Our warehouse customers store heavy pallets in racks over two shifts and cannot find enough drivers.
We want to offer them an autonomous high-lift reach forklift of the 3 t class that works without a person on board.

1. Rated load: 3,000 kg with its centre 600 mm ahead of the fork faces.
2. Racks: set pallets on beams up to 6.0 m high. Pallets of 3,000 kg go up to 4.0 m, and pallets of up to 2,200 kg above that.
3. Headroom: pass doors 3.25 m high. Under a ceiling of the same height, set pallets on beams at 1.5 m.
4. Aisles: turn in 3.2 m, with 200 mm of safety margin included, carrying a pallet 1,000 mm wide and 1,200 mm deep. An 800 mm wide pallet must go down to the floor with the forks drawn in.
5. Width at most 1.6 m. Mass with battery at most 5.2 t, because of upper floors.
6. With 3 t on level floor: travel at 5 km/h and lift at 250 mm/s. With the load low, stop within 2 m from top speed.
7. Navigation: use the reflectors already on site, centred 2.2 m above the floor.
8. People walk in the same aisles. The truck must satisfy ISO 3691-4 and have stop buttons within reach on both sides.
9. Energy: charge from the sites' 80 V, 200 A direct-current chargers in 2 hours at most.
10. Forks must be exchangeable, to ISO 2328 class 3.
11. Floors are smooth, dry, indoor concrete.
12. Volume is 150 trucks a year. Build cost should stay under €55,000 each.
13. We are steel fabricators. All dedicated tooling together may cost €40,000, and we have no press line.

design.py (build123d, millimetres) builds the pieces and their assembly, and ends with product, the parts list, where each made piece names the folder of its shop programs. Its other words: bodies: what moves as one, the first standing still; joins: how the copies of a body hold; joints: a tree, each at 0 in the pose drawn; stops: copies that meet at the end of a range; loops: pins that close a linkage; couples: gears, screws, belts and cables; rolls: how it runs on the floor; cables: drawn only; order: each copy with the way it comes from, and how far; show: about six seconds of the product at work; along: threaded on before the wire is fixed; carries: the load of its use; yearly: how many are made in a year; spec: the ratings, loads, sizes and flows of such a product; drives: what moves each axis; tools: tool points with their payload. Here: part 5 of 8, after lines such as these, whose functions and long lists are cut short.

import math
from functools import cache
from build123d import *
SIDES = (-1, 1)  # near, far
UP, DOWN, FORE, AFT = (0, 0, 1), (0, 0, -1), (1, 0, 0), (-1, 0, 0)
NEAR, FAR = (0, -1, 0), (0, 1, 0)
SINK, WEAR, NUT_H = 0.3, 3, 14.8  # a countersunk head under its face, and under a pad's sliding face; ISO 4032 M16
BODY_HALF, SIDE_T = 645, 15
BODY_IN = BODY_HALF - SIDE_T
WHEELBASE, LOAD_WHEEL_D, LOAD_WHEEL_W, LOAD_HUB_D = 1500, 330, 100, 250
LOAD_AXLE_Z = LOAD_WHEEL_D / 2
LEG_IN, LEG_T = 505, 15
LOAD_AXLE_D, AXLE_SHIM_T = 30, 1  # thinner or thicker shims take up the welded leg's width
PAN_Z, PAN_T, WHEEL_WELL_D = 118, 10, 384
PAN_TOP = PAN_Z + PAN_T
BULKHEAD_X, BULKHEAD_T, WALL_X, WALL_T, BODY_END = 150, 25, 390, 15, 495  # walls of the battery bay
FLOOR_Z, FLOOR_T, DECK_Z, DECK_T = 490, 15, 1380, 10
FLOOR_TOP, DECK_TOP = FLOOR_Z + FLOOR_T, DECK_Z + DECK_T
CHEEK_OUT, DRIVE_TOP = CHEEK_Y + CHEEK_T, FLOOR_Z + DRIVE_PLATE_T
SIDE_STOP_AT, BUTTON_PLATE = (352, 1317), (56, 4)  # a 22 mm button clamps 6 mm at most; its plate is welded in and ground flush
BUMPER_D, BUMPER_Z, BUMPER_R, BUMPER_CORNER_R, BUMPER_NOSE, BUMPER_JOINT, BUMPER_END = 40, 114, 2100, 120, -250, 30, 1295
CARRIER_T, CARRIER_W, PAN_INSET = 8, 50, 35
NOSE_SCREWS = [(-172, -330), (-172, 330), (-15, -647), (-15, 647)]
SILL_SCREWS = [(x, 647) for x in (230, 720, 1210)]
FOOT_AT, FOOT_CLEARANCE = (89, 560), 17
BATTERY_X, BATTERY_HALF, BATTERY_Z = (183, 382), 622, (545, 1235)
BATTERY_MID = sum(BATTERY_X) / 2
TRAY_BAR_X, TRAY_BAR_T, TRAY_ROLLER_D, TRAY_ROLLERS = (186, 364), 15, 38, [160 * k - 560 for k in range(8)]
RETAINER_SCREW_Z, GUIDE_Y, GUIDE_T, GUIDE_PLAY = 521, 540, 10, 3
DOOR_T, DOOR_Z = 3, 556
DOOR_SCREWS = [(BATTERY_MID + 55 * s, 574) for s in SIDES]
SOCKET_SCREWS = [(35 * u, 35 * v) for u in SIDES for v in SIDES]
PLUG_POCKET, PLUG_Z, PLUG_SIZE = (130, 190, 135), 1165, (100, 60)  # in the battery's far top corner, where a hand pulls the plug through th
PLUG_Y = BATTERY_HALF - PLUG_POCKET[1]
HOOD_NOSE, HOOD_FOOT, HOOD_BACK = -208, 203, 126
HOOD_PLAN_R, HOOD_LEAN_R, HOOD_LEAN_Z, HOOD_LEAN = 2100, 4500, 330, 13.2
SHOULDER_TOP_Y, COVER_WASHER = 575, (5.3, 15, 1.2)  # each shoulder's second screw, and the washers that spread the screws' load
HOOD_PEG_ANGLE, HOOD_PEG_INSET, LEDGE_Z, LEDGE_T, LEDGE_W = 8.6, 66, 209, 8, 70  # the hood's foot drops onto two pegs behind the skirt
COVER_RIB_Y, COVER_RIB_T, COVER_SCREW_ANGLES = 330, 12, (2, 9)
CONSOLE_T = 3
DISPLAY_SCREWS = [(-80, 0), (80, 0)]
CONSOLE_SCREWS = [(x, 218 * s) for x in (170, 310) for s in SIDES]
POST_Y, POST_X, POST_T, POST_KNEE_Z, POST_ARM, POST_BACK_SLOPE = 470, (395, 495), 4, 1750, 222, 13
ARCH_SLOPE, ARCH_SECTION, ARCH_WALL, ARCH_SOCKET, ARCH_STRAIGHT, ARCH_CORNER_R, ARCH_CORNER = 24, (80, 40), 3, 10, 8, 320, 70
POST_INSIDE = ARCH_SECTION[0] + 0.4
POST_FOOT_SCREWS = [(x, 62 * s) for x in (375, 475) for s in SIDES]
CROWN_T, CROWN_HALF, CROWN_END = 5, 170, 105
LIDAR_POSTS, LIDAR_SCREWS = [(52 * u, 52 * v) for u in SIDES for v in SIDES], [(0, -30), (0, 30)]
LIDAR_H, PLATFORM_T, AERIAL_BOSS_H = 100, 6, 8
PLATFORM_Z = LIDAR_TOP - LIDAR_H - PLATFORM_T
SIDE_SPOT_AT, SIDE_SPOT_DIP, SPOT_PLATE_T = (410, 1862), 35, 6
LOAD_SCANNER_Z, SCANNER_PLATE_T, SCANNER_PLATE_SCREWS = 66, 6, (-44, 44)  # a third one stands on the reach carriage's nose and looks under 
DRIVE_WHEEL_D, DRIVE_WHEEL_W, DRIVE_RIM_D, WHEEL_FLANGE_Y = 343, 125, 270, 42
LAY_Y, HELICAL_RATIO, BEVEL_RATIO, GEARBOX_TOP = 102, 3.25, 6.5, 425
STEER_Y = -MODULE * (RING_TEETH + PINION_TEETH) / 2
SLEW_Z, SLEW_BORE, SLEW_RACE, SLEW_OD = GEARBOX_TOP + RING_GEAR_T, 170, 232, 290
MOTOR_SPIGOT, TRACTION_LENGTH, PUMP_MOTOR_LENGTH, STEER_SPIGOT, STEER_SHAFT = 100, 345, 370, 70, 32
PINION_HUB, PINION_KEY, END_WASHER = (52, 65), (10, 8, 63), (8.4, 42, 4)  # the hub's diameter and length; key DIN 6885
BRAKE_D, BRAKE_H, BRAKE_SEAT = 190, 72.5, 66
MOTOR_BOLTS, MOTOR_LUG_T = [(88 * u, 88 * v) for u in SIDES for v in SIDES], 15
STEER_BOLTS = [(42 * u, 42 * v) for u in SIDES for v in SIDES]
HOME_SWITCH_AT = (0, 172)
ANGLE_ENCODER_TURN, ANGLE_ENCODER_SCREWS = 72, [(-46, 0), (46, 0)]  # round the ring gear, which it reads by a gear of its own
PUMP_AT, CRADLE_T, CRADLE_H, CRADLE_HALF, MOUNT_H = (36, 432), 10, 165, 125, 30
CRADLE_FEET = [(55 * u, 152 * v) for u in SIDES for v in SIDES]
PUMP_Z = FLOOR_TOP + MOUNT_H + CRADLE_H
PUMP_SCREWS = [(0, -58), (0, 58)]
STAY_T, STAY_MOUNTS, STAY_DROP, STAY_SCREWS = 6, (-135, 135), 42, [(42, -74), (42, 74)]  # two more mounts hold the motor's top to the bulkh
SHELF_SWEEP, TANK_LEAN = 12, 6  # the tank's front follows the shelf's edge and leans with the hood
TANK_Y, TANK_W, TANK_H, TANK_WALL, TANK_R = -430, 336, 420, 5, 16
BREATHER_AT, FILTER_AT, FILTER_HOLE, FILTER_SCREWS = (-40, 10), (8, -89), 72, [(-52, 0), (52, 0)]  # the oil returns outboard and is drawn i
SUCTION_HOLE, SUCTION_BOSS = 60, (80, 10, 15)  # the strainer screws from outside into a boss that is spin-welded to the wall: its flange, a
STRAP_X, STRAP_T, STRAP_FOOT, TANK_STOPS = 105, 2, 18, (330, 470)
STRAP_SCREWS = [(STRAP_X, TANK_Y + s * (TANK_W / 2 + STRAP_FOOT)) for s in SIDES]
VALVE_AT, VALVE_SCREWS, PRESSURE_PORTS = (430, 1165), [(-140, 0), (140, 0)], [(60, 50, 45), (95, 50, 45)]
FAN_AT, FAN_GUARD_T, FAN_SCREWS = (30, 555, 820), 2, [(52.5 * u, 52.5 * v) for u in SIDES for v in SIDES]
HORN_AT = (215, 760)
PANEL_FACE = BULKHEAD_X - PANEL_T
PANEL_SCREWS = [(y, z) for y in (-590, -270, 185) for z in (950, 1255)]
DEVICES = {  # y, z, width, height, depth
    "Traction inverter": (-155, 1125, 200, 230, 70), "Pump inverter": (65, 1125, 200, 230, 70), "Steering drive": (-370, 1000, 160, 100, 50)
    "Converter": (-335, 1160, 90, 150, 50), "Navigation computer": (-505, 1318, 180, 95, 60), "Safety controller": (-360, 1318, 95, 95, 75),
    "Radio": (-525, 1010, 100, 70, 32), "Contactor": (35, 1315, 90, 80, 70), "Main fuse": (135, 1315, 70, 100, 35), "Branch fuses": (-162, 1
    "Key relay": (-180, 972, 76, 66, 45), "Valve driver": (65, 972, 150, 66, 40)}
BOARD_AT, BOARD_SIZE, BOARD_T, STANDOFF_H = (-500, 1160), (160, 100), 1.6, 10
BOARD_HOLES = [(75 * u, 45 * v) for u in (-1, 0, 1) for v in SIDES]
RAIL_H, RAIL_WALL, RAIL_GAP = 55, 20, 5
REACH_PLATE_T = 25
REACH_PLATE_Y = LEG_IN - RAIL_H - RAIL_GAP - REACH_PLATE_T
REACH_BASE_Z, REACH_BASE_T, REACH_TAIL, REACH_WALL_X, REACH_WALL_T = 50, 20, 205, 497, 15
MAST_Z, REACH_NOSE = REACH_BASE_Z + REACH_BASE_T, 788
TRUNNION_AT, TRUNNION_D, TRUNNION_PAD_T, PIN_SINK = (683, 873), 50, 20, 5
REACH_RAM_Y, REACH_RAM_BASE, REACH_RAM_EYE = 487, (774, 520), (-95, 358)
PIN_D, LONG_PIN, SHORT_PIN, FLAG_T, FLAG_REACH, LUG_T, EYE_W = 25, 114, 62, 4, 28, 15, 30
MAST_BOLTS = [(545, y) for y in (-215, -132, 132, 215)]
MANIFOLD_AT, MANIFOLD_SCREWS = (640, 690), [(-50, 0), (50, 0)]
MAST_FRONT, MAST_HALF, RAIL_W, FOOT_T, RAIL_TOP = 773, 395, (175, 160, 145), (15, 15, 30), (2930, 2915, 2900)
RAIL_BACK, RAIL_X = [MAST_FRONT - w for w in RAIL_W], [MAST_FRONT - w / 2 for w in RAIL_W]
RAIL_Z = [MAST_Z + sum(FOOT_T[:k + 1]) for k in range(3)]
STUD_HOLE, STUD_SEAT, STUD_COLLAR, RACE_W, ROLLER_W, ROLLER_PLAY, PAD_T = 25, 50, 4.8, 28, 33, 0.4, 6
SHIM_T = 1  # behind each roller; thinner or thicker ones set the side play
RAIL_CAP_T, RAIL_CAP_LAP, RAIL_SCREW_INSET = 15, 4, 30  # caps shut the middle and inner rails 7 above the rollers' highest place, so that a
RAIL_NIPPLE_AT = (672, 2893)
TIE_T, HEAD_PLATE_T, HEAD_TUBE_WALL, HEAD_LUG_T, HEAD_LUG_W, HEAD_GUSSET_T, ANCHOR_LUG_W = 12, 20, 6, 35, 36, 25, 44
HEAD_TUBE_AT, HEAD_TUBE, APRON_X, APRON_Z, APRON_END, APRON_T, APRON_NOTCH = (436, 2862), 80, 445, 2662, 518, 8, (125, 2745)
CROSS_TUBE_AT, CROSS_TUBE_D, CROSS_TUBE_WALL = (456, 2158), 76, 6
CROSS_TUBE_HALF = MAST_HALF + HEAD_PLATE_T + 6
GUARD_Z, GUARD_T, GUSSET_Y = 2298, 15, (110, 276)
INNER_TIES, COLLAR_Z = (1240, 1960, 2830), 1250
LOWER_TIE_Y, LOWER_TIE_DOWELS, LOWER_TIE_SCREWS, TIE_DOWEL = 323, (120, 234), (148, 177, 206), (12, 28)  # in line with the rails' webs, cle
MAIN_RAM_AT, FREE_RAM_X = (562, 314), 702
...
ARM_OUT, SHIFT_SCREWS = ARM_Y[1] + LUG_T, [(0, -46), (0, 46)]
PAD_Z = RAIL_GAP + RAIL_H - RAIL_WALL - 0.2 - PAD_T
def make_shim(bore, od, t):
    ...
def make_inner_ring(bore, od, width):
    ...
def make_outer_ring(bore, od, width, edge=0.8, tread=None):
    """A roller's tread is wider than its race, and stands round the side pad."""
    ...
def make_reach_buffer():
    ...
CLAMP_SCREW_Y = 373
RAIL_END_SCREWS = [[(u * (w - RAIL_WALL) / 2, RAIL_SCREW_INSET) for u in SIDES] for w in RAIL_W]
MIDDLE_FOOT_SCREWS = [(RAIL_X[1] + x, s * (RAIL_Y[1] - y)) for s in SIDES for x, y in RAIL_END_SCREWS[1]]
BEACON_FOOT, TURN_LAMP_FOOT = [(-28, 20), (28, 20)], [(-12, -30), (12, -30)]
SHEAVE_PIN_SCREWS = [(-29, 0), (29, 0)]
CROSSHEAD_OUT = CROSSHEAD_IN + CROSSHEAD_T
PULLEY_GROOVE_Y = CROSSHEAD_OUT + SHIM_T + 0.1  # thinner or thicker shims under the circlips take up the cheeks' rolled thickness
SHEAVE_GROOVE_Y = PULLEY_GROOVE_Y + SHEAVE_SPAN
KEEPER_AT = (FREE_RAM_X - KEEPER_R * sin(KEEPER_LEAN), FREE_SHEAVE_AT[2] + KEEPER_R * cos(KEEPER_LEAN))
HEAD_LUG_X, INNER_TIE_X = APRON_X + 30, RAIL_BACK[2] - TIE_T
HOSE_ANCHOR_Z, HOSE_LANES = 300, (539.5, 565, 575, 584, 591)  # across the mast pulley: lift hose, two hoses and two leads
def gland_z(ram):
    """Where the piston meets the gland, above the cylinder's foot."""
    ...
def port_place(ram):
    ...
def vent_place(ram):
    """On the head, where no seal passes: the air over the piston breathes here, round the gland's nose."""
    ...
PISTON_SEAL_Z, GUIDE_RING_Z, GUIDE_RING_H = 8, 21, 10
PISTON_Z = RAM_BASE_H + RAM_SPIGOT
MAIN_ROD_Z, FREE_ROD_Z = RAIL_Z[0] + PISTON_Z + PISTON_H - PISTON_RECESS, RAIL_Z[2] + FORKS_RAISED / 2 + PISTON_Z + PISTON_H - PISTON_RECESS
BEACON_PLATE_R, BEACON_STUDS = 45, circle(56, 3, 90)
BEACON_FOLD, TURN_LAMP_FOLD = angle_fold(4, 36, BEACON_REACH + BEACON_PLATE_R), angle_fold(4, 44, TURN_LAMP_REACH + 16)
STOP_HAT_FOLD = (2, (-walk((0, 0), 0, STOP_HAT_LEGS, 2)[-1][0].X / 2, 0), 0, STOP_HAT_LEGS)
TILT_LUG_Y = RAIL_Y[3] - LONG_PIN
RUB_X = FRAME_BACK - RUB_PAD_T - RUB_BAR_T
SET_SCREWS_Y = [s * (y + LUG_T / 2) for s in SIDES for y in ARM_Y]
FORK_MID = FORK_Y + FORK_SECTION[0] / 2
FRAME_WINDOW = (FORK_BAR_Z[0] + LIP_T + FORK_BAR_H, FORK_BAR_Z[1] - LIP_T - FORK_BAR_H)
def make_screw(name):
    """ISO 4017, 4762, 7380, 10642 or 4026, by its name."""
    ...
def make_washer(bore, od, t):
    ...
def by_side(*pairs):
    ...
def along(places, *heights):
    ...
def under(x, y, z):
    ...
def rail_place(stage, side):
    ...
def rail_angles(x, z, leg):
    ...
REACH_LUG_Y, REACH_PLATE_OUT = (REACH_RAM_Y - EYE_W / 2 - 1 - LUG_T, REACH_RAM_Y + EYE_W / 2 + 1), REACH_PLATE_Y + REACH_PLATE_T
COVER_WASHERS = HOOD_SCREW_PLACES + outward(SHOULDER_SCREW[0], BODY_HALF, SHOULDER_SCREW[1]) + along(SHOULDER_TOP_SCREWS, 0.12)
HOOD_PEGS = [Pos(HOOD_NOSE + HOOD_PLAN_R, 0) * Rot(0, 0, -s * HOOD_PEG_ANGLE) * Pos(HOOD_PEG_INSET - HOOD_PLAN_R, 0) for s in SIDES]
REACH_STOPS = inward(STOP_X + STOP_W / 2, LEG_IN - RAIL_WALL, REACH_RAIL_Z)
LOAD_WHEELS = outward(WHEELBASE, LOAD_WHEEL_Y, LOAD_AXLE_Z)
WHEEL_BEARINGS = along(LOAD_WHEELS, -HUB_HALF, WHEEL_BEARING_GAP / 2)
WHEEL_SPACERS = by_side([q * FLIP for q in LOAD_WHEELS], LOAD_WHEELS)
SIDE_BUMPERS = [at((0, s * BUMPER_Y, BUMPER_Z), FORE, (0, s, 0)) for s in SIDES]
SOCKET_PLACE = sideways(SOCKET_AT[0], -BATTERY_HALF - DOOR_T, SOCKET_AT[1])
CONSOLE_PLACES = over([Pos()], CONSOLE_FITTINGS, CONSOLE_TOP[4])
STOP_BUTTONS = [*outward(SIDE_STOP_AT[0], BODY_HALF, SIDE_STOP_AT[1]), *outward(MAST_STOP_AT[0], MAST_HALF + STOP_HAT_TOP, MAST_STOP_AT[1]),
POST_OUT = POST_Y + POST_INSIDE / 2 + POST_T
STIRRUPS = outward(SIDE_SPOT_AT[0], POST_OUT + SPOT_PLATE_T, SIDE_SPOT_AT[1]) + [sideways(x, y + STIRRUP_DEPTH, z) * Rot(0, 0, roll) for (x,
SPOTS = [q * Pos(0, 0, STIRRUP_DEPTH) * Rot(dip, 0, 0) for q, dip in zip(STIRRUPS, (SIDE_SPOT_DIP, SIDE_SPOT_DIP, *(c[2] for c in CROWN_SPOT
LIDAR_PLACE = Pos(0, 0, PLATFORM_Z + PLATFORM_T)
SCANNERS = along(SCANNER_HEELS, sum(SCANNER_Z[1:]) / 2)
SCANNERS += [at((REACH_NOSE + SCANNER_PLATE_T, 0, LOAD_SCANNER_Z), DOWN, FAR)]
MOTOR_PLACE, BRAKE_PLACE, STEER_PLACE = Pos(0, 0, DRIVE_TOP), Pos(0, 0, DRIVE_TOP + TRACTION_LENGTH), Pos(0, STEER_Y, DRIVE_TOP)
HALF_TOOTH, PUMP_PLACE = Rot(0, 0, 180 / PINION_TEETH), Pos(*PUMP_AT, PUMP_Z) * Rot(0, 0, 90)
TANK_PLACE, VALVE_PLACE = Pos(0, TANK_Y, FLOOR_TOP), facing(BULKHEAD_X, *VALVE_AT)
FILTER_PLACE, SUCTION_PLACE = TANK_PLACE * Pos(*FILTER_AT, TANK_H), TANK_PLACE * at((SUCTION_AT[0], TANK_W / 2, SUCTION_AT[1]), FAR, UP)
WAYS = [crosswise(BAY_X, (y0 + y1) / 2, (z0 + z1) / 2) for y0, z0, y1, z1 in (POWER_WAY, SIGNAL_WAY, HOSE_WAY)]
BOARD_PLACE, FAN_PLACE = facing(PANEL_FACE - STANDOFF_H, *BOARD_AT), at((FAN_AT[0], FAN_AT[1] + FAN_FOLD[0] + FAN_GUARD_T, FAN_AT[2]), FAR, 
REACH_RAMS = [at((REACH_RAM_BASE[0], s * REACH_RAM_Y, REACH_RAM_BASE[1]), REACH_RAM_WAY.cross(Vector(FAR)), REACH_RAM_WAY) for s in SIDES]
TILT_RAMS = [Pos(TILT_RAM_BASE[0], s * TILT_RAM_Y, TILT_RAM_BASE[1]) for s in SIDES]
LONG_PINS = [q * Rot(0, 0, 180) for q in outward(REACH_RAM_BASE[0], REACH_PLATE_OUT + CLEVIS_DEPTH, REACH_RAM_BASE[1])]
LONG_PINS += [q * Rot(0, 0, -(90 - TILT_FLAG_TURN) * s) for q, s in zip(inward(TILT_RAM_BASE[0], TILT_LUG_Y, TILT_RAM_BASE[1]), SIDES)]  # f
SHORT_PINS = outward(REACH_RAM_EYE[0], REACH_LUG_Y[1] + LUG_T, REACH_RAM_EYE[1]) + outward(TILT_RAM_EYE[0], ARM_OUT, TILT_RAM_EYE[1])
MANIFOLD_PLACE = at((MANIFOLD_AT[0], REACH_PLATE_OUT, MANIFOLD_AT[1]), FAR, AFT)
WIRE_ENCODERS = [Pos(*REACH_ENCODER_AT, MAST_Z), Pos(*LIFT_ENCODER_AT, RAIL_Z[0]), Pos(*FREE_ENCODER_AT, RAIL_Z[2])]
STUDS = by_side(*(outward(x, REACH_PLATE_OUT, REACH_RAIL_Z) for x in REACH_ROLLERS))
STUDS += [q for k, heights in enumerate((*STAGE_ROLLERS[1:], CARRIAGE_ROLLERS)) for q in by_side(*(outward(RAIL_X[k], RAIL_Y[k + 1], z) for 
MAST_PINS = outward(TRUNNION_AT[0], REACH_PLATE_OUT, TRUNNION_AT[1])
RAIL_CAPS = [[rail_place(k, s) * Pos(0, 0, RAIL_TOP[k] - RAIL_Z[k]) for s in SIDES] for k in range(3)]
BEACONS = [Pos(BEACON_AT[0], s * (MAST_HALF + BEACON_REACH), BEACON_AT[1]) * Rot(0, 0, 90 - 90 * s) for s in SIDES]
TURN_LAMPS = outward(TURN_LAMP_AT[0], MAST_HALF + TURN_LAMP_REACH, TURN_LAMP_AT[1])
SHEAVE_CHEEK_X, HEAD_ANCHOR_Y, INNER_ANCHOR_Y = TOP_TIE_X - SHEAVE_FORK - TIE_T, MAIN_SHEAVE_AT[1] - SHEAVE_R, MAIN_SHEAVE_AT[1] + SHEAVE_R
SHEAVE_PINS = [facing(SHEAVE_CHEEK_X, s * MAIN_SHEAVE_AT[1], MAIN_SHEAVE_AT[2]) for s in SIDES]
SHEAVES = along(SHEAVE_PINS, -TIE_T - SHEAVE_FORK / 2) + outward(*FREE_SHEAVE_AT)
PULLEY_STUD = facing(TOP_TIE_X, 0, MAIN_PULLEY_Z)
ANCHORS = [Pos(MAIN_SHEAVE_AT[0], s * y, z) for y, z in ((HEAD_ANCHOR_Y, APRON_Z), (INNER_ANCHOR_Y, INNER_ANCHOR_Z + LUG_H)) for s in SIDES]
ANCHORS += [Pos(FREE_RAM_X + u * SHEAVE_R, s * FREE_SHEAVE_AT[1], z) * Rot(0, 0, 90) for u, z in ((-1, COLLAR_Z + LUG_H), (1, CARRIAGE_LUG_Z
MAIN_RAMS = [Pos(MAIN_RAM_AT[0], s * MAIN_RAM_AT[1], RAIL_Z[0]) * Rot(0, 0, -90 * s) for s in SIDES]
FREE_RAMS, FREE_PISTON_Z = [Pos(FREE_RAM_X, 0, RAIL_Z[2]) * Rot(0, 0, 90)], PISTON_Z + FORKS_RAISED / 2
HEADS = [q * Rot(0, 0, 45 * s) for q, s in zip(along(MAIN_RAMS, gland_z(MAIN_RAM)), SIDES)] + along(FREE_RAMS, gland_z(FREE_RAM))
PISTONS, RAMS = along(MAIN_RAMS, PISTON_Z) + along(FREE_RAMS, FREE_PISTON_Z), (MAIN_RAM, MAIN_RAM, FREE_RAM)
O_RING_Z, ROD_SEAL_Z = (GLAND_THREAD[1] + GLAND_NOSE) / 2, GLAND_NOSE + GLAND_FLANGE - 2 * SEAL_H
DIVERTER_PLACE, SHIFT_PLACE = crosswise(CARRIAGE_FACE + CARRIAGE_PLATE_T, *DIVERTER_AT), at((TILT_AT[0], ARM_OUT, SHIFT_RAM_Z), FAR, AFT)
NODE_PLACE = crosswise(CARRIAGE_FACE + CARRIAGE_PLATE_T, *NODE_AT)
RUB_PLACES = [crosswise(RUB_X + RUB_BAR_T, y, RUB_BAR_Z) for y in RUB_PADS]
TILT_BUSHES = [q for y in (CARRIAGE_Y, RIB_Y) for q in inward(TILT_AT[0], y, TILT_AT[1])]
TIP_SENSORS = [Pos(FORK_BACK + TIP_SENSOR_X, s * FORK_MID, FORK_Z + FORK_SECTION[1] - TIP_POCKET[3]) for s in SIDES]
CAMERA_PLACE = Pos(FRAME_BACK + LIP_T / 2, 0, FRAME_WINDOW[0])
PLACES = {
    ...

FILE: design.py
    "Side carrier": level(PAN_Z - CARRIER_T, CARRIER_T),
    "Bumper plug": along(SIDE_BUMPERS, BUMPER_END),
    "Bumper screw": [under(x, y, PAN_Z - CARRIER_T) for x, y in NOSE_SCREWS + [(x, s * y) for s in SIDES for x, y in SILL_SCREWS]],
    "Anti-tip foot": [under(FOOT_AT[0], s * FOOT_AT[1], PAN_Z) for s in SIDES],
    "Foot bolt": [Pos(FOOT_AT[0], s * FOOT_AT[1], PAN_TOP) for s in SIDES],
    # Load wheels
    "Load axle": LOAD_WHEELS,
    "Axle screw": inward(WHEELBASE, LEG_IN - RAIL_WALL + SINK, LOAD_AXLE_Z),
    "Load hub": LOAD_WHEELS,
    "Load tyre": LOAD_WHEELS,
    "Load tyre band": LOAD_WHEELS,
    "Wheel bearing inner ring": WHEEL_BEARINGS,
    "Wheel bearing outer ring": WHEEL_BEARINGS,
    "Wheel spacer": WHEEL_SPACERS,
    "Axle shim": along(WHEEL_SPACERS, AXLE_HALF - AXLE_SHIM_T),
    # Battery
    "Tray roller": [crosswise(BATTERY_MID, y, BATTERY_Z[0] - TRAY_ROLLER_D / 2) for y in TRAY_ROLLERS],
    "Battery": [Pos()],
    "Battery plug": [at((BATTERY_MID, PLUG_Y, PLUG_Z), FAR, AFT)],
    "Battery door": [sideways(0, -BATTERY_HALF, 0)],
    "Blind door": [sideways(0, BATTERY_HALF + DOOR_T, 0)],
    "Door screw": by_side(*(outward(x, BATTERY_HALF + DOOR_T, z) for x, z in DOOR_SCREWS)),
    "Charging socket": [SOCKET_PLACE],
    "Socket screw": over([SOCKET_PLACE], SOCKET_SCREWS, 6),
    "Retainer": [sideways(0, -BODY_IN, 0), at((2 * BATTERY_MID, BODY_IN, 0), FAR, AFT)],
    "Retainer screw": by_side(*(outward(x + TRAY_BAR_T / 2, BODY_HALF - SINK, RETAINER_SCREW_Z) for x in TRAY_BAR_X)),
    # Covers
    "Hood": [Pos()],
    "Hood ledge": along(HOOD_PEGS, LEDGE_Z),
    "Cover washer": COVER_WASHERS,
    "Hood screw": along(COVER_WASHERS[:2], COVER_WASHER[2]),
    "Badge": [Location(BADGE_PLANE) * at((0, 0, -HOOD_PLAN_R), FAR, DOWN)],
    "Fascia": [Pos(HOOD_NOSE + HOOD_PLAN_R, 0, 0)],
    "Light strip": [Pos(HOOD_NOSE + HOOD_PLAN_R, 0, 0)],
    "Lower strip": [Pos(HOOD_NOSE + HOOD_PLAN_R, 0, 0)],
    "Near shoulder": [Pos()],
    "Far shoulder": [Pos()],
    "Shoulder screw": along(COVER_WASHERS[2:], COVER_WASHER[2]),
    "Top cover": [TOP_COVER_PLACE],
    "Top screw": [q for s in SIDES for q in cover_screw_places(s * COVER_RIB_Y, 0)],
    "Console": [Pos()],
    "Console screw": over([Pos()], CONSOLE_SCREWS, DECK_TOP + CONSOLE_T),
    "Display": [DISPLAY_PLACE],
    "Display screw": [q * FLIP for q in over([DISPLAY_PLACE], DISPLAY_SCREWS, -CONSOLE_T)],
    "Pendant socket": CONSOLE_PLACES[:1],
    "Reset button": CONSOLE_PLACES[1:2],
    "Key switch": CONSOLE_PLACES[3:],
    "Stop button": STOP_BUTTONS,
    "Panel nut": [*along(STOP_BUTTONS[:2], -BUTTON_PLATE[1] - 5), *along(STOP_BUTTONS[2:4], -STOP_HAT_FOLD[0] - 5), *along(CONSOLE_PLACES[::-1], -CONSOLE_T - 5)],
    # Sensor arch
    "Post foot": [Pos(0, s * POST_Y, DECK_TOP) for s in SIDES],
    "Post side": by_side(lengthwise(POST_Y - POST_INSIDE / 2 - POST_T, POST_T), lengthwise(POST_Y + POST_INSIDE / 2, POST_T)),
    "Post front": [sideways(0, s * POST_Y, 0) for s in SIDES],
    "Post back": [sideways(0, s * POST_Y, 0) for s in SIDES],
    "Post bolt": over([Pos(0, s * POST_Y) for s in SIDES], POST_FOOT_SCREWS, POST_Z),
    "Arch": [ARCH_PLACE],
    "Small grommet": outward(POST_CABLE_HOLE[0], POST_OUT, POST_CABLE_HOLE[1]) + [q * FLIP for q in along(HOOD_PEGS, LEDGE_Z)],
    "Grommet": [ARCH_PLACE * at(ARCH_CABLE_HOLE, AFT), Pos(80, 0, CROWN_Z + CROWN_T)],
    "Crown plate": [sideways(0, 0, 0)],
    "Spot plate": lengthwise(POST_OUT, SPOT_PLATE_T),
    "Lamp hanger": [heel((x, y, CROWN_Z), NEAR, DOWN) for x, y in HANGERS],
    "Hanger screw": [under(x + 11 * s, y - HANGER_FOOT, CROWN_Z - HANGER_T) for x, y in HANGERS for s in SIDES],
    "Spot stirrup": STIRRUPS,
    "Spot lamp": SPOTS,
    "Spot lens": SPOTS,
    "Stirrup screw": [q * FLIP for q in along(STIRRUPS[:2], -SPOT_PLATE_T) + along(STIRRUPS[2:], -HANGER_T)],
    "Lidar post": over([Pos()], LIDAR_POSTS, CROWN_Z + CROWN_T),
    "Lidar platform": [Pos(0, 0, PLATFORM_Z)],
    "Platform screw": [*(under(*q, CROWN_Z) for q in LIDAR_POSTS), *over([LIDAR_PLACE], LIDAR_POSTS)],
    "Lidar base": [LIDAR_PLACE],
    "Lidar head": [LIDAR_PLACE],
    "Lidar window": [LIDAR_PLACE],
    "Lidar screw": [under(*q, PLATFORM_Z) for q in LIDAR_SCREWS],
    "Aerial boss": [ARCH_PLACE * Pos(*AERIAL_AT, ARCH_SECTION[1] / 2)],
    "Aerial": [ARCH_PLACE * Pos(*AERIAL_AT, ARCH_SECTION[1] / 2 + AERIAL_BOSS_H)],
    "Scanner bracket": [q * heel((0, 0, PAN_TOP), NEAR, UP) for q in SCANNER_HEELS],
    "Scanner foot screw": over([Pos()], SCANNER_FOOT, PAN_TOP + SCANNER_FOLD[0]),
    "Scanner": SCANNERS,
    "Scanner optics": SCANNERS,
    "Scanner screw": over([q * sideways(0, -SCANNER_FOLD[0], 0) for q in SCANNERS[:2]], SCANNER_SCREWS),
    # Drive unit
    "Traction stator": [MOTOR_PLACE],
    "Traction rotor": [MOTOR_PLACE],
    "Traction bearing": along([MOTOR_PLACE], 4, TRACTION_LENGTH - 58),
    "Traction encoder": along([MOTOR_PLACE], TRACTION_LENGTH - 22),
    "Motor bolt": over([MOTOR_PLACE], MOTOR_BOLTS, MOTOR_LUG_T),
    "Brake body": [BRAKE_PLACE],
    "Brake disc": [BRAKE_PLACE],
    "Brake screw": over([BRAKE_PLACE], BRAKE_SCREWS, BRAKE_SEAT),
    "Gearbox case": [Pos()],
    "Input pinion": [Pos()],
    "Lay shaft": [Pos(0, LAY_Y, 0)],
    "Wheel shaft": [along_axle()],
    "Hub bearing": [along_axle(-14.75)],
    "Tail bearing": [along_axle(123)],
    "Lay bearing": along([Pos(0, LAY_Y)], 261.75, 345),
    "Input bearing": [Pos(0, 0, 408)],
    "Hub seal": [along_axle(-27)],
    "Input seal": [Pos(0, 0, 470) * FLIP],
    "Drive rim": [along_axle()],
    "Drive tyre": [along_axle()],
    "Drive tyre band": [along_axle()],
    "Wheel bolt": [q * FLIP for q in over([along_axle()], WHEEL_BOLTS, -WHEEL_FLANGE_Y - 12)],
    "Slewing outer ring": [Pos(0, 0, SLEW_Z)],
    "Slewing inner ring": [Pos(0, 0, SLEW_Z)],
    "Slewing bolt": over([MOTOR_PLACE], SLEW_OUTER_BOLTS),
    "Dowel": over([Pos()], SLEW_DOWELS, FLOOR_Z) + REACH_STOPS,
    "Ring gear": [Pos(0, 0, GEARBOX_TOP)],
    "Gearbox bolt": over([Pos()], SLEW_INNER_BOLTS, FLOOR_Z - 14),
    "Steering motor": [STEER_PLACE],
    "Steering output": [STEER_PLACE * HALF_TOOTH],
    "Steering bolt": over([STEER_PLACE], STEER_BOLTS, 12),
    "Steering pinion": [Pos(0, STEER_Y, PINION_Z) * HALF_TOOTH],
    "End washer": [under(0, STEER_Y, PINION_Z)],
    "Pinion screw": [under(0, STEER_Y, PINION_Z - END_WASHER[2])],
    "Home switch": [Pos(*HOME_SWITCH_AT, DRIVE_TOP)],
    "Angle encoder": [ANGLE_ENCODER_PLACE],
    "Encoder gear": [ANGLE_ENCODER_PLACE * HALF_TOOTH],
    "Angle encoder screw": over([ANGLE_ENCODER_PLACE], ANGLE_ENCODER_SCREWS, 5),
    # Oil supply
    "Rubber mount": over([Pos(*PUMP_AT)], CRADLE_FEET, FLOOR_TOP) + [facing(BULKHEAD_X, *q) for q in STAY_FEET],
    "Pump cradle": [crosswise(*PUMP_AT, FLOOR_TOP + MOUNT_H)],
    "Cradle screw": over([Pos(*PUMP_AT)], CRADLE_FEET, FLOOR_TOP + MOUNT_H + CRADLE_T),
    "Pump stator": [PUMP_PLACE],
    "Pump rotor": [PUMP_PLACE],
    "Pump bearing": along([PUMP_PLACE], 4, PUMP_MOTOR_LENGTH - 58),
    "Pump encoder": along([PUMP_PLACE], PUMP_MOTOR_LENGTH - 22),
    "Pump motor bolt": over([PUMP_PLACE], MOTOR_BOLTS, MOTOR_LUG_T),
    "Pump stay": [heel(STAY_HEEL, AFT, DOWN)],
    "Stay screw": over([Pos(*PUMP_AT)], STAY_SCREWS, STAY_HEEL[2]) + [facing(STAY_HEEL[0] - STAY_T, *q) for q in STAY_FEET],
    "Gear pump": [Pos(*PUMP_AT, PUMP_Z)],
    "Pump screw": [under(*q, PUMP_Z - 20) for q in moved(PUMP_SCREWS, PUMP_AT)],
    "Oil tank": [TANK_PLACE],
    "Tank breather": [TANK_PLACE * Pos(*BREATHER_AT, TANK_H)],
    "Return filter": [FILTER_PLACE],
    "Well nut": over([FILTER_PLACE], FILTER_SCREWS),
    "Filter screw": over([FILTER_PLACE], FILTER_SCREWS, WELL_NUT_FLANGE + FILTER_EAR),
    "Suction fitting": along([SUCTION_PLACE], SUCTION_BOSS[1]),
    "Suction boss": [SUCTION_PLACE],
    "Tank stop": [at((shelf_edge(y), -y, FLOOR_Z), (-cos(SHELF_SWEEP), -sin(SHELF_SWEEP), 0), (sin(SHELF_SWEEP), -cos(SHELF_SWEEP), 0)) for y in TANK_STOPS],
    "Tank strap": [crosswise(STRAP_X, TANK_Y, FLOOR_TOP)],
    "Strap screw": [Pos(*q, z + STRAP_T) for q, z in zip(STRAP_SCREWS, (FLOOR_TOP, DRIVE_TOP))],
    "Valve block": [VALVE_PLACE],
    "Valve screw": over([VALVE_PLACE], VALVE_SCREWS, 12),
    "Pressure sensor": [VALVE_PLACE * at(q, FAR) for q in PRESSURE_PORTS],
    # Electrics
    "Panel": [facing(BULKHEAD_X, 0, 0)],
    "Panel screw": [facing(PANEL_FACE, *q) for q in PANEL_SCREWS],
    "Traction inverter": [device_place("Traction inverter")],
    "Pump inverter": [device_place("Pump inverter")],
    "Steering drive": [device_place("Steering drive")],
    "Converter": [device_place("Converter")],
    "Navigation computer": [device_place("Navigation computer")],
    "Safety controller": [device_place("Safety controller")],
    "Radio": [device_place("Radio")],
    "Contactor": [device_place("Contactor")],
    "Main fuse": [device_place("Main fuse")],
    "Branch fuses": [device_place("Branch fuses")],
    "Key relay": [device_place("Key relay")],
    "Valve driver": [device_place("Valve driver")],
    "Cable liner": WAYS[:2],
    "Hose liner": WAYS[2:],
    "Device screw": [q for name in DEVICES for q in over([device_place(name)], device_screws(name), 5)],
    "Standoff": over([facing(PANEL_FACE, *BOARD_AT)], BOARD_HOLES),
    "IO board": [BOARD_PLACE],
    "Board screw": over([BOARD_PLACE], BOARD_HOLES, BOARD_T),
    "Fan bracket": [heel((BULKHEAD_X, *FAN_AT[1:]), FAR, AFT)],
    "Fan foot screw": [facing(BULKHEAD_X - FAN_FOLD[0], *q) for q in FAN_FOOT],
    "Fan frame": [FAN_PLACE],
    "Fan rotor": [FAN_PLACE],
    "Fan leads": [FAN_PLACE],
    "Fan guard": along([FAN_PLACE], -FAN_GUARD_T, FAN_T),
    "Fan screw": over([FAN_PLACE], FAN_SCREWS, FAN_T + FAN_GUARD_T),
    "Horn": [facing(BULKHEAD_X, *HORN_AT)],
    # Reach carriage
    "Reach side": lengthwise(REACH_PLATE_Y, REACH_PLATE_T),
    "Reach base": [Pos(0, 0, REACH_BASE_Z)],
    "Reach beam": [crosswise(REACH_TAIL)],
    "Reach wall": [crosswise(REACH_WALL_X)],
    "Scanner plate": [crosswise(REACH_NOSE)],
    "Scanner plate screw": [crosswise(REACH_NOSE + SCANNER_PLATE_T, y, REACH_BASE_Z + REACH_BASE_T / 2) for y in SCANNER_PLATE_SCREWS],
    "Load scanner screw": [facing(REACH_NOSE + SINK, u, LOAD_SCANNER_Z) for u, _ in SCANNER_SCREWS],
    "Clevis": [heel((REACH_RAM_BASE[0], s * REACH_PLATE_OUT, REACH_RAM_BASE[1]), DOWN, (0, s, 0)) for s in SIDES],
    "Reach barrel": REACH_RAMS,
    "Reach rod": [q * Pos(REACH_RAM_WAY.length - REACH_RAM_CLOSED, 0) for q in REACH_RAMS],

    "Long pin": LONG_PINS,
    "Short pin": SHORT_PINS,
    "Pin flag": LONG_PINS + SHORT_PINS,
    "Flag screw": over(LONG_PINS + SHORT_PINS, [(0, FLAG_REACH)], FLAG_T),
    "Pin nipple": along(LONG_PINS, FLAG_T),
    "Manifold": [MANIFOLD_PLACE],
    "Manifold screw": over([MANIFOLD_PLACE], MANIFOLD_SCREWS, 12),
    "Wire encoder": WIRE_ENCODERS,
    "Encoder screw": over(WIRE_ENCODERS, ENCODER_SCREWS, 5),
    # Rollers of reach carriage, middle stage, inner stage and fork carriage
    "Roller stud": STUDS,
    "Roller shim": along(STUDS, STUD_COLLAR),
    "Large roller race": along(STUDS[:8], STUD_COLLAR + SHIM_T),
    "Large roller": along(STUDS[:8], STUD_COLLAR + SHIM_T),
    "Medium roller race": along(STUDS[8:12], STUD_COLLAR + SHIM_T),
    "Medium roller": along(STUDS[8:12], STUD_COLLAR + SHIM_T),
    "Small roller race": along(STUDS[12:], STUD_COLLAR + SHIM_T),
    "Small roller": along(STUDS[12:], STUD_COLLAR + SHIM_T),
    "Side pad": along(STUDS, PAD_Z),
    "Pad screw": along(STUDS, PAD_Z + PAD_T - WEAR),
    # Outer stage
    "Near outer rail": [rail_place(0, -1)],
    "Far outer rail": [rail_place(0, 1)],
    "Rail nipple": outward(RAIL_NIPPLE_AT[0], MAST_HALF, RAIL_NIPPLE_AT[1]),
    "Outer foot": [Pos(0, 0, MAST_Z)],
    "Mast bolt": over([Pos()], MAST_BOLTS, RAIL_Z[0]),
    "Trunnion pad": lengthwise(MAST_HALF, TRUNNION_PAD_T, *TRUNNION_AT),
    "Mast pin": MAST_PINS,
    "Pin bolt": along(MAST_PINS, -PIN_SINK),
    "Pin cap": MAST_PINS,
    "Head plate": lengthwise(MAST_HALF, HEAD_PLATE_T),
    "Head patch": lengthwise(MAST_HALF + HEAD_PLATE_T, 8, *HEAD_TUBE_AT),
    "Head tube": [sideways(HEAD_TUBE_AT[0], MAST_HALF, HEAD_TUBE_AT[1])],
    "Head apron": [sideways(0, 0, 0)],
    "Head lug": [Pos(HEAD_LUG_X, s * HEAD_ANCHOR_Y, APRON_Z - HEAD_LUG_T) for s in SIDES],
    "Head gusset": lengthwise(HEAD_ANCHOR_Y + HEAD_LUG_W / 2 - HEAD_GUSSET_T, HEAD_GUSSET_T),
    "Tube lug": lengthwise(MAST_HALF, HEAD_PLATE_T),
    "Cross tube": [sideways(CROSS_TUBE_AT[0], CROSS_TUBE_HALF, CROSS_TUBE_AT[1])],
    "Tube cap": outward(CROSS_TUBE_AT[0], CROSS_TUBE_HALF, CROSS_TUBE_AT[1]),
    "Hose guard": level(GUARD_Z, GUARD_T),
    "Ram saddle": level(CLAMP_Z - SADDLE_T / 2, SADDLE_T, *MAIN_RAM_AT),
    "Ram clamp": level(CLAMP_Z, 0, *MAIN_RAM_AT),
    "Clamp screw": [facing(RAIL_BACK[0] - CLAMP_T, s * CLAMP_SCREW_Y, CLAMP_Z + 17 * u) for s in SIDES for u in SIDES],
    "Beacon bracket": rail_angles(BEACON_AT[0], BEACON_AT[1] - BEACON_FOLD[0], UP),
    "Beacon base": BEACONS,
    "Beacon dome": BEACONS,
    "Turn lamp bracket": rail_angles(*TURN_LAMP_AT, DOWN),
    "Turn lamp base": TURN_LAMPS,
    "Turn lamp lens": TURN_LAMPS,
    "Lamp bracket screw": by_side(*(outward(x, MAST_HALF + 4, z) for x, z in moved(BEACON_FOOT, BEACON_AT) + moved(TURN_LAMP_FOOT, TURN_LAMP_AT))),
    "Beacon nut": [q * FLIP for q in over(BEACONS, BEACON_STUDS, -BEACON_FOLD[0])],
    "Turn lamp nut": [Pos(q.position) * FLIP * Pos(0, 0, TURN_LAMP_FOLD[0]) for q in TURN_LAMPS],
    "Stop bracket": [heel((MAST_STOP_AT[0], s * MAST_HALF, MAST_STOP_AT[1]), UP, (0, s, 0)) for s in SIDES],
    "Stop bracket screw": over(outward(MAST_STOP_AT[0], MAST_HALF + STOP_HAT_FOLD[0], MAST_STOP_AT[1]), MAST_STOP_SCREWS),
    # Middle stage
    "Near middle rail": [rail_place(1, -1)],
    "Far middle rail": [rail_place(1, 1)],
    "Stage stop": RAIL_CAPS[1],
    "Stage stop screw": over(RAIL_CAPS[1], RAIL_END_SCREWS[1], RAIL_CAP_T - SINK),
    "Middle foot": [Pos(0, 0, RAIL_Z[0])],
    "Middle foot screw": [under(x, y, RAIL_Z[0] + SINK) for x, y in MIDDLE_FOOT_SCREWS],
    "Lower tie": [crosswise(LOWER_TIE_X)],
    "Lower tie screw": [facing(LOWER_TIE_X + SINK, s * LOWER_TIE_Y, z) for s in SIDES for z in LOWER_TIE_SCREWS],
    "Tie dowel": [facing(LOWER_TIE_X + TIE_DOWEL[1] / 2, s * LOWER_TIE_Y, z) for s in SIDES for z in LOWER_TIE_DOWELS],
    "Top tie": [crosswise(TOP_TIE_X)],
    "Ram bracket": level(RAM_BRACKET_Z, LUG_H),
    "Ram gusset": by_side(*(lengthwise(y, TIE_T, TOP_TIE_X, RAM_BRACKET_Z + LUG_H) for y in GUSSET_Y)),
    "Sheave cheek": [crosswise(SHEAVE_CHEEK_X, s * MAIN_SHEAVE_AT[1], MAIN_SHEAVE_AT[2]) for s in SIDES],
    "Sheave pin": SHEAVE_PINS,
    "Sheave pin screw": over(SHEAVE_PINS, SHEAVE_PIN_SCREWS, 6),
    "Keeper screw": over(SHEAVE_PINS, [(0, KEEPER_R)]),
    "Sheave": SHEAVES,
    "Sheave bearing inner ring": along(SHEAVES, -SHEAVE_BEARING[2] / 2),
    "Sheave bearing outer ring": along(SHEAVES, -SHEAVE_BEARING[2] / 2),
    "Sheave spacer": along(SHEAVES, -SHEAVE_SPAN / 2, SHEAVE_BEARING[2] / 2),
    "Sheave shim": along(SHEAVES[:2], -SHEAVE_SPAN / 2 - SHIM_T, SHEAVE_SPAN / 2) + outward(FREE_RAM_X, CROSSHEAD_OUT + SHEAVE_SPAN, FREE_SHEAVE_AT[2]),
    "Pulley stud": [PULLEY_STUD],
    "Mast pulley": [PULLEY_STUD * Pos(0, 0, 2.3 + MAST_PULLEY_W / 2)],
    "Hose pulley": [sideways(FREE_RAM_X, 0, FREE_PULLEY_Z)],
    "Pulley shim": outward(FREE_RAM_X, CROSSHEAD_OUT, FREE_PULLEY_Z),
    "Pulley clip": [PULLEY_STUD * Pos(0, 0, MAST_PULLEY_W + 2.65), *outward(FREE_RAM_X, PULLEY_GROOVE_Y + 0.05, FREE_PULLEY_Z)],
    "Rod socket": [Pos(MAIN_RAM_AT[0], s * MAIN_RAM_AT[1], RAM_BRACKET_Z - SOCKET_H) for s in SIDES],
    "Rod bolt": [Pos(MAIN_RAM_AT[0], s * MAIN_RAM_AT[1], RAM_BRACKET_Z + LUG_H) for s in SIDES],
    # Inner stage
    "Near inner rail": [rail_place(2, -1)],
    "Far inner rail": [rail_place(2, 1)],
    "Carriage stop": RAIL_CAPS[2],
    "Carriage stop screw": over(RAIL_CAPS[2], RAIL_END_SCREWS[2], RAIL_CAP_T - SINK),
    "Inner foot": [Pos(0, 0, RAIL_Z[1])],
    "Bottom tie": [crosswise(INNER_TIE_X)],
    "Inner tie": [crosswise(INNER_TIE_X, 0, z) for z in INNER_TIES],
    "Inner lug": [at((INNER_TIE_X, s * INNER_ANCHOR_Y, INNER_ANCHOR_Z), UP, AFT) for s in SIDES],
    "Hose anchor": [Pos(0, 0, HOSE_ANCHOR_Z)],
    "Ram collar": [Pos(FREE_RAM_X, 0, COLLAR_Z)],
    "Crosshead block": [Pos(FREE_RAM_X, 0, CROSSHEAD_Z)],
    "Crosshead cheek": lengthwise(CROSSHEAD_IN, CROSSHEAD_T, FREE_RAM_X, CROSSHEAD_Z),
    "Chain keeper": outward(KEEPER_AT[0], CROSSHEAD_IN, KEEPER_AT[1]),
    "Crosshead bolt": [Pos(FREE_RAM_X, 0, CROSSHEAD_Z + LUG_H)],
    "Sheave axle": [sideways(FREE_RAM_X, 0, FREE_SHEAVE_AT[2])],
    "Sheave clip": outward(FREE_RAM_X, SHEAVE_GROOVE_Y + 0.05, FREE_SHEAVE_AT[2]),
    "Pulley axle": [sideways(FREE_RAM_X, 0, FREE_PULLEY_Z)],
    "Chain anchor": ANCHORS,
    "Anchor nut": along(ANCHORS[:2], 0, -HEAD_LUG_T - NUT_H) + along(ANCHORS[2:6], 0, -LUG_H - NUT_H) + along(ANCHORS[6:], 0, -CARRIAGE_LUG_T - NUT_H),
    # Lift cylinders
    "Main base": MAIN_RAMS,
    "Main tube": along(MAIN_RAMS, RAM_BASE_H),
    "Main head": HEADS[:2],
    "Main gland": along(MAIN_RAMS, gland_z(MAIN_RAM)),
    "Main piston": PISTONS[:2],
    "Main rod": along(MAIN_RAMS, MAIN_ROD_Z - RAIL_Z[0]),
    "Main O-ring": along(MAIN_RAMS, gland_z(MAIN_RAM) + O_RING_Z),
    "Main rod seal": along(MAIN_RAMS, gland_z(MAIN_RAM) + ROD_SEAL_Z),
    "Main wiper": along(MAIN_RAMS, gland_z(MAIN_RAM) + ROD_SEAL_Z + SEAL_H),
    "Main piston seal": along(MAIN_RAMS, PISTON_Z + PISTON_SEAL_Z + 0.1),
    "Main guide ring": along(MAIN_RAMS, PISTON_Z + GUIDE_RING_Z + 0.1),
    "Free base": FREE_RAMS,
    "Free tube": along(FREE_RAMS, RAM_BASE_H),
    "Free head": HEADS[2:],
    "Free gland": along(FREE_RAMS, gland_z(FREE_RAM)),
    "Free piston": PISTONS[2:],
    "Free rod": along(FREE_RAMS, FREE_ROD_Z - RAIL_Z[2]),
    "Free O-ring": along(FREE_RAMS, gland_z(FREE_RAM) + O_RING_Z),
    "Free rod seal": along(FREE_RAMS, gland_z(FREE_RAM) + ROD_SEAL_Z),
    "Free wiper": along(FREE_RAMS, gland_z(FREE_RAM) + ROD_SEAL_Z + SEAL_H),
    "Free piston seal": along(FREE_RAMS, FREE_PISTON_Z + PISTON_SEAL_Z + 0.1),
    "Free guide ring": along(FREE_RAMS, FREE_PISTON_Z + GUIDE_RING_Z + 0.1),
    "Bonded seal": along(PISTONS, PISTON_SEAT - BONDED_SEAL_T),
    "Piston screw": [q * FLIP for q in along(PISTONS, PISTON_SEAT - BONDED_SEAL_T)],
    "Vent plug": [q * vent_place(ram) for q, ram in zip(HEADS, RAMS)],
    "Main foot screw": [q * FLIP for q in along(MAIN_RAMS, SINK - FOOT_T[0])],
    "Free foot screw": [q * FLIP for q in along(FREE_RAMS, SINK - FOOT_T[2])],
    "Burst valve": [q * port_place(MAIN_RAM) for q in MAIN_RAMS],
    "Free burst valve": [FREE_RAMS[0] * port_place(FREE_RAM)],
    "Slack switch": along([FREE_RAMS[0] * port_place(FREE_RAM)], BURST_VALVE_H),
    # Fork carriage
    "Carriage side": lengthwise(CARRIAGE_Y, CARRIAGE_T),
    "Carriage plate": [crosswise(CARRIAGE_FACE)],
    "Carriage lug": [at((CARRIAGE_FACE, 0, CARRIAGE_LUG_Z), UP, AFT)],
    "Tilt lug": lengthwise(TILT_LUG_Y, LUG_T, *TILT_RAM_BASE),
    "Tilt bush": TILT_BUSHES,
    "Bush nipple": [q * at((0, BOSS_H, -CARRIAGE_T / 2), FAR) for q in TILT_BUSHES],
    "Diverter": [DIVERTER_PLACE],
    "Diverter screw": over([DIVERTER_PLACE], DIVERTER_SCREWS, 10),
    "Carriage node": [NODE_PLACE],
    "Node screw": over([NODE_PLACE], NODE_SCREWS, 5),
    "Tilt barrel": TILT_RAMS,
    "Tilt rod": [q * Pos(TILT_RAM_EYE[0] - TILT_RAM_BASE[0] - TILT_RAM_CLOSED, 0) for q in TILT_RAMS],
    "Tilt arm": by_side(*(lengthwise(y, LUG_T) for y in ARM_Y)),
    "Tilt web": [crosswise(TILT_AT[0] + ARM_HALF)],
    "Arm spacer": [facing(TILT_AT[0] - ARM_HALF + ARM_SPACER_T, 0, 0), crosswise(TILT_AT[0] - ARM_HALF)],
    "Rub bar": [crosswise(RUB_X, 0, RUB_BAR_Z)],
    "Rub pad": RUB_PLACES,
    "Rub pad screw": over(RUB_PLACES, [(u, 0) for u in RUB_PAD_SCREWS], RUB_PAD_T - WEAR),
    "Pad nipple": [under(RUB_X + RUB_BAR_T / 2, y, RUB_BAR_Z - RUB_BAR_H / 2) for y in RUB_PADS],
    "Shift hook": lengthwise(ARM_OUT, SHIFT_HOOK_T),
    "Shift hook screw": by_side(*(outward(x, ARM_OUT + SHIFT_HOOK_T, z) for x, z in SHIFT_HOOK_SCREWS)),
    "Tilt shim": outward(TILT_AT[0], ARM_OUT, TILT_AT[1]),
    "Tilt shaft": [sideways(TILT_AT[0], 0, TILT_AT[1])],
    "Shaft set screw": [Pos(TILT_AT[0], y, TILT_AT[1] + TILT_SHAFT_D / 2 + 20 - SET_SCREW_SINK - 0.12) for y in SET_SCREWS_Y],
    "Shift barrel": [SHIFT_PLACE],
    "Shift rod": [SHIFT_PLACE],
    "Shift screw": over([SHIFT_PLACE], SHIFT_SCREWS, 12),
    "Shift rod bolt": along([SHIFT_PLACE], RIB_Y + RIB_T - ARM_OUT),
    "Frame rib": lengthwise(RIB_Y, RIB_T),
    "Fork plate": [crosswise(FRAME_BACK + LIP_T)],
    "Fork bar": [crosswise(FRAME_BACK, 0, z) for z in (FRAME_WINDOW[0] - FORK_BAR_H, FRAME_WINDOW[1])],
    "Frame post": lengthwise(APRON_HALF, LIP_T),
    "Fork": [sideways(FORK_BACK, s * FORK_MID + FORK_SECTION[0] / 2, FORK_Z) for s in SIDES],
    "Upper hook": [sideways(FORK_BACK, s * FORK_MID, FORK_BAR_Z[1]) for s in SIDES],
    "Lower hook": [sideways(FORK_BACK, s * FORK_MID, FORK_BAR_Z[0] - 0.5) * FLIP for s in SIDES],
    "Fork lock": [Pos(FORK_BACK - LIP_T / 2, s * FORK_MID, FORK_BAR_Z[1] + HOOK_H[1]) for s in SIDES],
    "Tip sensor": TIP_SENSORS,
    "Tip screw": along(TIP_SENSORS, 11),
    "Pallet camera": [CAMERA_PLACE],
    "Camera screw": over([CAMERA_PLACE], [(0, y) for y in CAMERA_SCREWS], 5),
    "Backrest hoop": [crosswise(BACKREST_X)],
    "Backrest rail": [sideways(BACKREST_X, BACKREST_Y, BACKREST_RAIL_Z)],
    "Backrest bar": [Pos(BACKREST_X, y, BACKREST_RAIL_Z + BACKREST_BAR[0] / 2) for y in BACKREST_BARS],
    "Backrest stay": lengthwise(BACKREST_Y, BACKREST_BAR[0]),
    "Backrest bolt": by_side(*(outward(x, BACKREST_Y + BACKREST_BAR[0], z) for x, z in BACKREST_BOLTS)),
}

SCREWS = {
    "Stop bolt": "ISO4017 M12x40", "Wall bolt": "ISO4017 M12x80", "Corner bolt": "ISO4017 M20x60", "Keel bolt": "ISO4017 M20x60",
    "Bumper screw": "ISO4017 M8x16", "Foot bolt": "ISO4017 M16x35", "Axle screw": "ISO10642 M8x35", "Door screw": "ISO7380 M8x16",
    "Socket screw": "ISO4762 M6x20", "Retainer screw": "ISO10642 M8x35", "Hood screw": "ISO7380 M5x12", "Shoulder screw": "ISO7380 M5x12",
    "Top screw": "ISO7380 M5x12", "Console screw": "ISO7380 M5x12", "Display screw": "ISO7380 M4x8", "Post bolt": "ISO4017 M10x20",
    "Hanger screw": "ISO4762 M5x10", "Stirrup screw": "ISO4762 M8x16", "Platform screw": "ISO4762 M5x16", "Lidar screw": "ISO4762 M5x16",
    "Scanner foot screw": "ISO4762 M6x12", "Scanner screw": "ISO4762 M4x10", "Motor bolt": "ISO4017 M10x35", "Brake screw": "ISO4762 M8x80",
    "Wheel bolt": "ISO4017 M12x25", "Slewing bolt": "ISO4017 M12x50", "Gearbox bolt": "ISO4762 M10x65", "Steering bolt": "ISO4762 M8x30",
    "Pinion screw": "ISO4017 M8x20", "Angle encoder screw": "ISO4762 M6x16", "Cradle screw": "ISO4017 M8x20", "Pump motor bolt": "ISO4017 M10x25",
    "Pump screw": "ISO4762 M10x35", "Filter screw": "ISO4762 M6x25", "Strap screw": "ISO4017 M8x16", "Valve screw": "ISO4017 M8x30",
    "Panel screw": "ISO4762 M8x25", "Device screw": "ISO4762 M5x12", "Board screw": "ISO4762 M3x6", "Fan foot screw": "ISO4762 M6x16",
    "Fan screw": "ISO4762 M4x35", "Scanner plate screw": "ISO4762 M6x16", "Load scanner screw": "ISO10642 M4x12", "Flag screw": "ISO4017 M6x12",
    "Manifold screw": "ISO4017 M8x30", "Encoder screw": "ISO4762 M6x16", "Pad screw": "ISO10642 M8x25", "Mast bolt": "ISO4017 M16x35",
    "Pin bolt": "ISO4762 M12x60", "Clamp screw": "ISO4762 M8x16", "Lamp bracket screw": "ISO4762 M6x16", "Stop bracket screw": "ISO7380 M6x16",
    "Stage stop screw": "ISO10642 M10x35", "Middle foot screw": "ISO10642 M8x30", "Sheave pin screw": "ISO4762 M6x16", "Keeper screw": "ISO4017 M10x55",
    "Rod bolt": "ISO4762 M16x130", "Carriage stop screw": "ISO10642 M10x35", "Crosshead bolt": "ISO4762 M16x50", "Piston screw": "ISO4762 M16x40",
    "Main foot screw": "ISO10642 M12x30", "Free foot screw": "ISO10642 M12x45", "Diverter screw": "ISO4762 M8x25", "Rub pad screw": "ISO10642 M6x20",
    "Shaft set screw": "ISO4026 M8x20", "Shift screw": "ISO4762 M10x25", "Shift rod bolt": "ISO4017 M12x45", "Tip screw": "ISO4762 M5x16",
    "Camera screw": "ISO4762 M6x16", "Backrest bolt": "ISO4017 M12x25", "Shift hook screw": "ISO4762 M12x35", "Node screw": "ISO4762 M5x16",
    "Lower tie screw": "ISO10642 M10x30", "Stay screw": "ISO4762 M8x16",
}

if __name__ == "__main__":
    assembly = Compound(children=[
        *[place * make_side_plate() for place in PLACES["Side plate"]],  # Side plate
        *[place * make_button_plate() for place in PLACES["Button plate"]],  # Button plate
        *[place * make_leg_plate() for place in PLACES["Leg plate"]],  # Leg plate
        *[place * make_leg_top() for place in PLACES["Leg top"]],  # Leg top
        *[place * make_slot_roof() for place in PLACES["Slot roof"]],  # Slot roof
        *[place * make_slot_end() for place in PLACES["Slot end"]],  # Slot end
        *[place * make_sill() for place in PLACES["Sill"]],  # Sill
        *[place * make_floor_pan() for place in PLACES["Floor pan"]],  # Floor pan
        *[place * make_skirt() for place in PLACES["Skirt"]],  # Skirt
        *[place * make_bulkhead() for place in PLACES["Bulkhead"]],  # Bulkhead
        *[place * make_cheek() for place in PLACES["Cheek"]],  # Cheek
        *[place * make_drive_plate() for place in PLACES["Drive plate"]],  # Drive plate
        *[place * make_shelf() for place in PLACES["Shelf"]],  # Shelf
        *[place * make_reach_lug() for place in PLACES["Reach lug"]],  # Reach lug
        *[place * make_battery_floor() for place in PLACES["Battery floor"]],  # Battery floor
        *[place * make_front_wall() for place in PLACES["Front wall"]],  # Front wall
        *[place * make_deck() for place in PLACES["Deck"]],  # Deck
        *[place * make_cover_rib() for place in PLACES["Cover rib"]],  # Cover rib
        *[place * make_back_plate() for place in PLACES["Back plate"]],  # Back plate
        *[place * make_hood_tab() for place in PLACES["Hood tab"]],  # Hood tab
        *[place * make_hood_peg() for place in PLACES["Hood peg"]],  # Hood peg
        *[place * make_shoulder_tab() for place in PLACES["Shoulder tab"]],  # Shoulder tab
        *[place * make_tray_bar() for place in PLACES["Tray bar"]],  # Tray bar
        *[place * make_battery_guide() for place in PLACES["Battery guide"]],  # Battery guide
        *[place * make_reach_rail() for place in PLACES["Reach rail"]],  # Reach rail
        *[place * make_reach_stop() for place in PLACES["Reach stop"]],  # Reach stop
        *[place * make_screw(SCREWS["Stop bolt"]) for place in PLACES["Stop bolt"]],  # Stop bolt
        *[place * make_reach_buffer() for place in PLACES["Reach buffer"]],  # Reach buffer
        *[place * make_wall_ballast() for place in PLACES["Wall ballast"]],  # Wall ballast
        *[place * make_screw(SCREWS["Wall bolt"]) for place in PLACES["Wall bolt"]],  # Wall bolt
        *[place * make_corner_ballast() for place in PLACES["Corner ballast"]],  # Corner ballast
        *[place * make_screw(SCREWS["Corner bolt"]) for place in PLACES["Corner bolt"]],  # Corner bolt
        *[place * make_keel_ballast() for place in PLACES["Keel ballast"]],  # Keel ballast
        *[place * make_screw(SCREWS["Keel bolt"]) for place in PLACES["Keel bolt"]],  # Keel bolt
        *[place * make_nose_bumper() for place in PLACES["Nose bumper"]],  # Nose bumper
        *[place * make_nose_carrier() for place in PLACES["Nose carrier"]],  # Nose carrier
        *[place * make_side_bumper() for place in PLACES["Side bumper"]],  # Side bumper
        *[place * make_side_carrier() for place in PLACES["Side carrier"]],  # Side carrier
        *[place * make_bumper_plug() for place in PLACES["Bumper plug"]],  # Bumper plug
        *[place * make_screw(SCREWS["Bumper screw"]) for place in PLACES["Bumper screw"]],  # Bumper screw
        *[place * make_anti_tip_foot() for place in PLACES["Anti-tip foot"]],  # Anti-tip foot
        *[place * make_screw(SCREWS["Foot bolt"]) for place in PLACES["Foot bolt"]],  # Foot bolt
        *[place * make_load_axle() for place in PLACES["Load axle"]],  # Load axle
        *[place * make_screw(SCREWS["Axle screw"]) for place in PLACES["Axle screw"]],  # Axle screw
        *[place * make_load_hub() for place in PLACES["Load hub"]],  # Load hub
        *[place * make_load_tyre() for place in PLACES["Load tyre"]],  # Load tyre
        *[place * make_tyre_band(LOAD_HUB_D, LOAD_WHEEL_W) for place in PLACES["Load tyre band"]],  # Load tyre band
        *[place * make_inner_ring(*WHEEL_BEARING) for place in PLACES["Wheel bearing inner ring"]],  # Wheel bearing inner ring
        *[place * make_outer_ring(*WHEEL_BEARING) for place in PLACES["Wheel bearing outer ring"]],  # Wheel bearing outer ring
        *[place * make_wheel_spacer() for place in PLACES["Wheel spacer"]],  # Wheel spacer
        *[place * make_shim(LOAD_AXLE_D, 42, AXLE_SHIM_T) for place in PLACES["Axle shim"]],  # Axle shim
        *[place * make_tray_roller() for place in PLACES["Tray roller"]],  # Tray roller
        *[place * make_battery() for place in PLACES["Battery"]],  # Battery
        *[place * make_battery_plug() for place in PLACES["Battery plug"]],  # Battery plug
        *[place * make_battery_door() for place in PLACES["Battery door"]],  # Battery door
        *[place * make_blind_door() for place in PLACES["Blind door"]],  # Blind door
        *[place * make_screw(SCREWS["Door screw"]) for place in PLACES["Door screw"]],  # Door screw
        *[place * make_charging_socket() for place in PLACES["Charging socket"]],  # Charging socket
        *[place * make_screw(SCREWS["Socket screw"]) for place in PLACES["Socket screw"]],  # Socket screw
        *[place * make_retainer() for place in PLACES["Retainer"]],  # Retainer
        *[place * make_screw(SCREWS["Retainer screw"]) for place in PLACES["Retainer screw"]],  # Retainer screw
        *[place * make_hood() for place in PLACES["Hood"]],  # Hood
        *[place * make_hood_ledge() for place in PLACES["Hood ledge"]],  # Hood ledge
        *[place * make_washer(*COVER_WASHER) for place in PLACES["Cover washer"]],  # Cover washer
        *[place * make_screw(SCREWS["Hood screw"]) for place in PLACES["Hood screw"]],  # Hood screw
        *[place * make_badge() for place in PLACES["Badge"]],  # Badge
        *[place * make_fascia() for place in PLACES["Fascia"]],  # Fascia
        *[place * make_light_strip() for place in PLACES["Light strip"]],  # Light strip
        *[place * make_lower_strip() for place in PLACES["Lower strip"]],  # Lower strip
        *[place * make_near_shoulder() for place in PLACES["Near shoulder"]],  # Near shoulder
        *[place * make_far_shoulder() for place in PLACES["Far shoulder"]],  # Far shoulder
        *[place * make_screw(SCREWS["Shoulder screw"]) for place in PLACES["Shoulder screw"]],  # Shoulder screw
        *[place * make_top_cover() for place in PLACES["Top cover"]],  # Top cover
        *[place * make_screw(SCREWS["Top screw"]) for place in PLACES["Top screw"]],  # Top screw
        *[place * make_console() for place in PLACES["Console"]],  # Console
        *[place * make_screw(SCREWS["Console screw"]) for place in PLACES["Console screw"]],  # Console screw
        *[place * make_display() for place in PLACES["Display"]],  # Display
        *[place * make_screw(SCREWS["Display screw"]) for place in PLACES["Display screw"]],  # Display screw
        *[place * make_pendant_socket() for place in PLACES["Pendant socket"]],  # Pendant socket
        *[place * make_push_button() for place in PLACES["Reset button"]],  # Reset button
        *[place * make_key_switch() for place in PLACES["Key switch"]],  # Key switch
        *[place * make_stop_button() for place in PLACES["Stop button"]],  # Stop button
        *[place * make_panel_nut() for place in PLACES["Panel nut"]],  # Panel nut
        *[place * make_post_foot() for place in PLACES["Post foot"]],  # Post foot
        *[place * make_post_side() for place in PLACES["Post side"]],  # Post side
        *[place * make_post_front() for place in PLACES["Post front"]],  # Post front
        *[place * make_post_back() for place in PLACES["Post back"]],  # Post back
        *[place * make_screw(SCREWS["Post bolt"]) for place in PLACES["Post bolt"]],  # Post bolt
        *[place * make_arch() for place in PLACES["Arch"]],  # Arch
        *[place * make_grommet(14) for place in PLACES["Small grommet"]],  # Small grommet
        *[place * make_grommet(22) for place in PLACES["Grommet"]],  # Grommet
        *[place * make_crown_plate() for place in PLACES["Crown plate"]],  # Crown plate
        *[place * make_spot_plate() for place in PLACES["Spot plate"]],  # Spot plate

        *[place * make_lamp_hanger() for place in PLACES["Lamp hanger"]],  # Lamp hanger
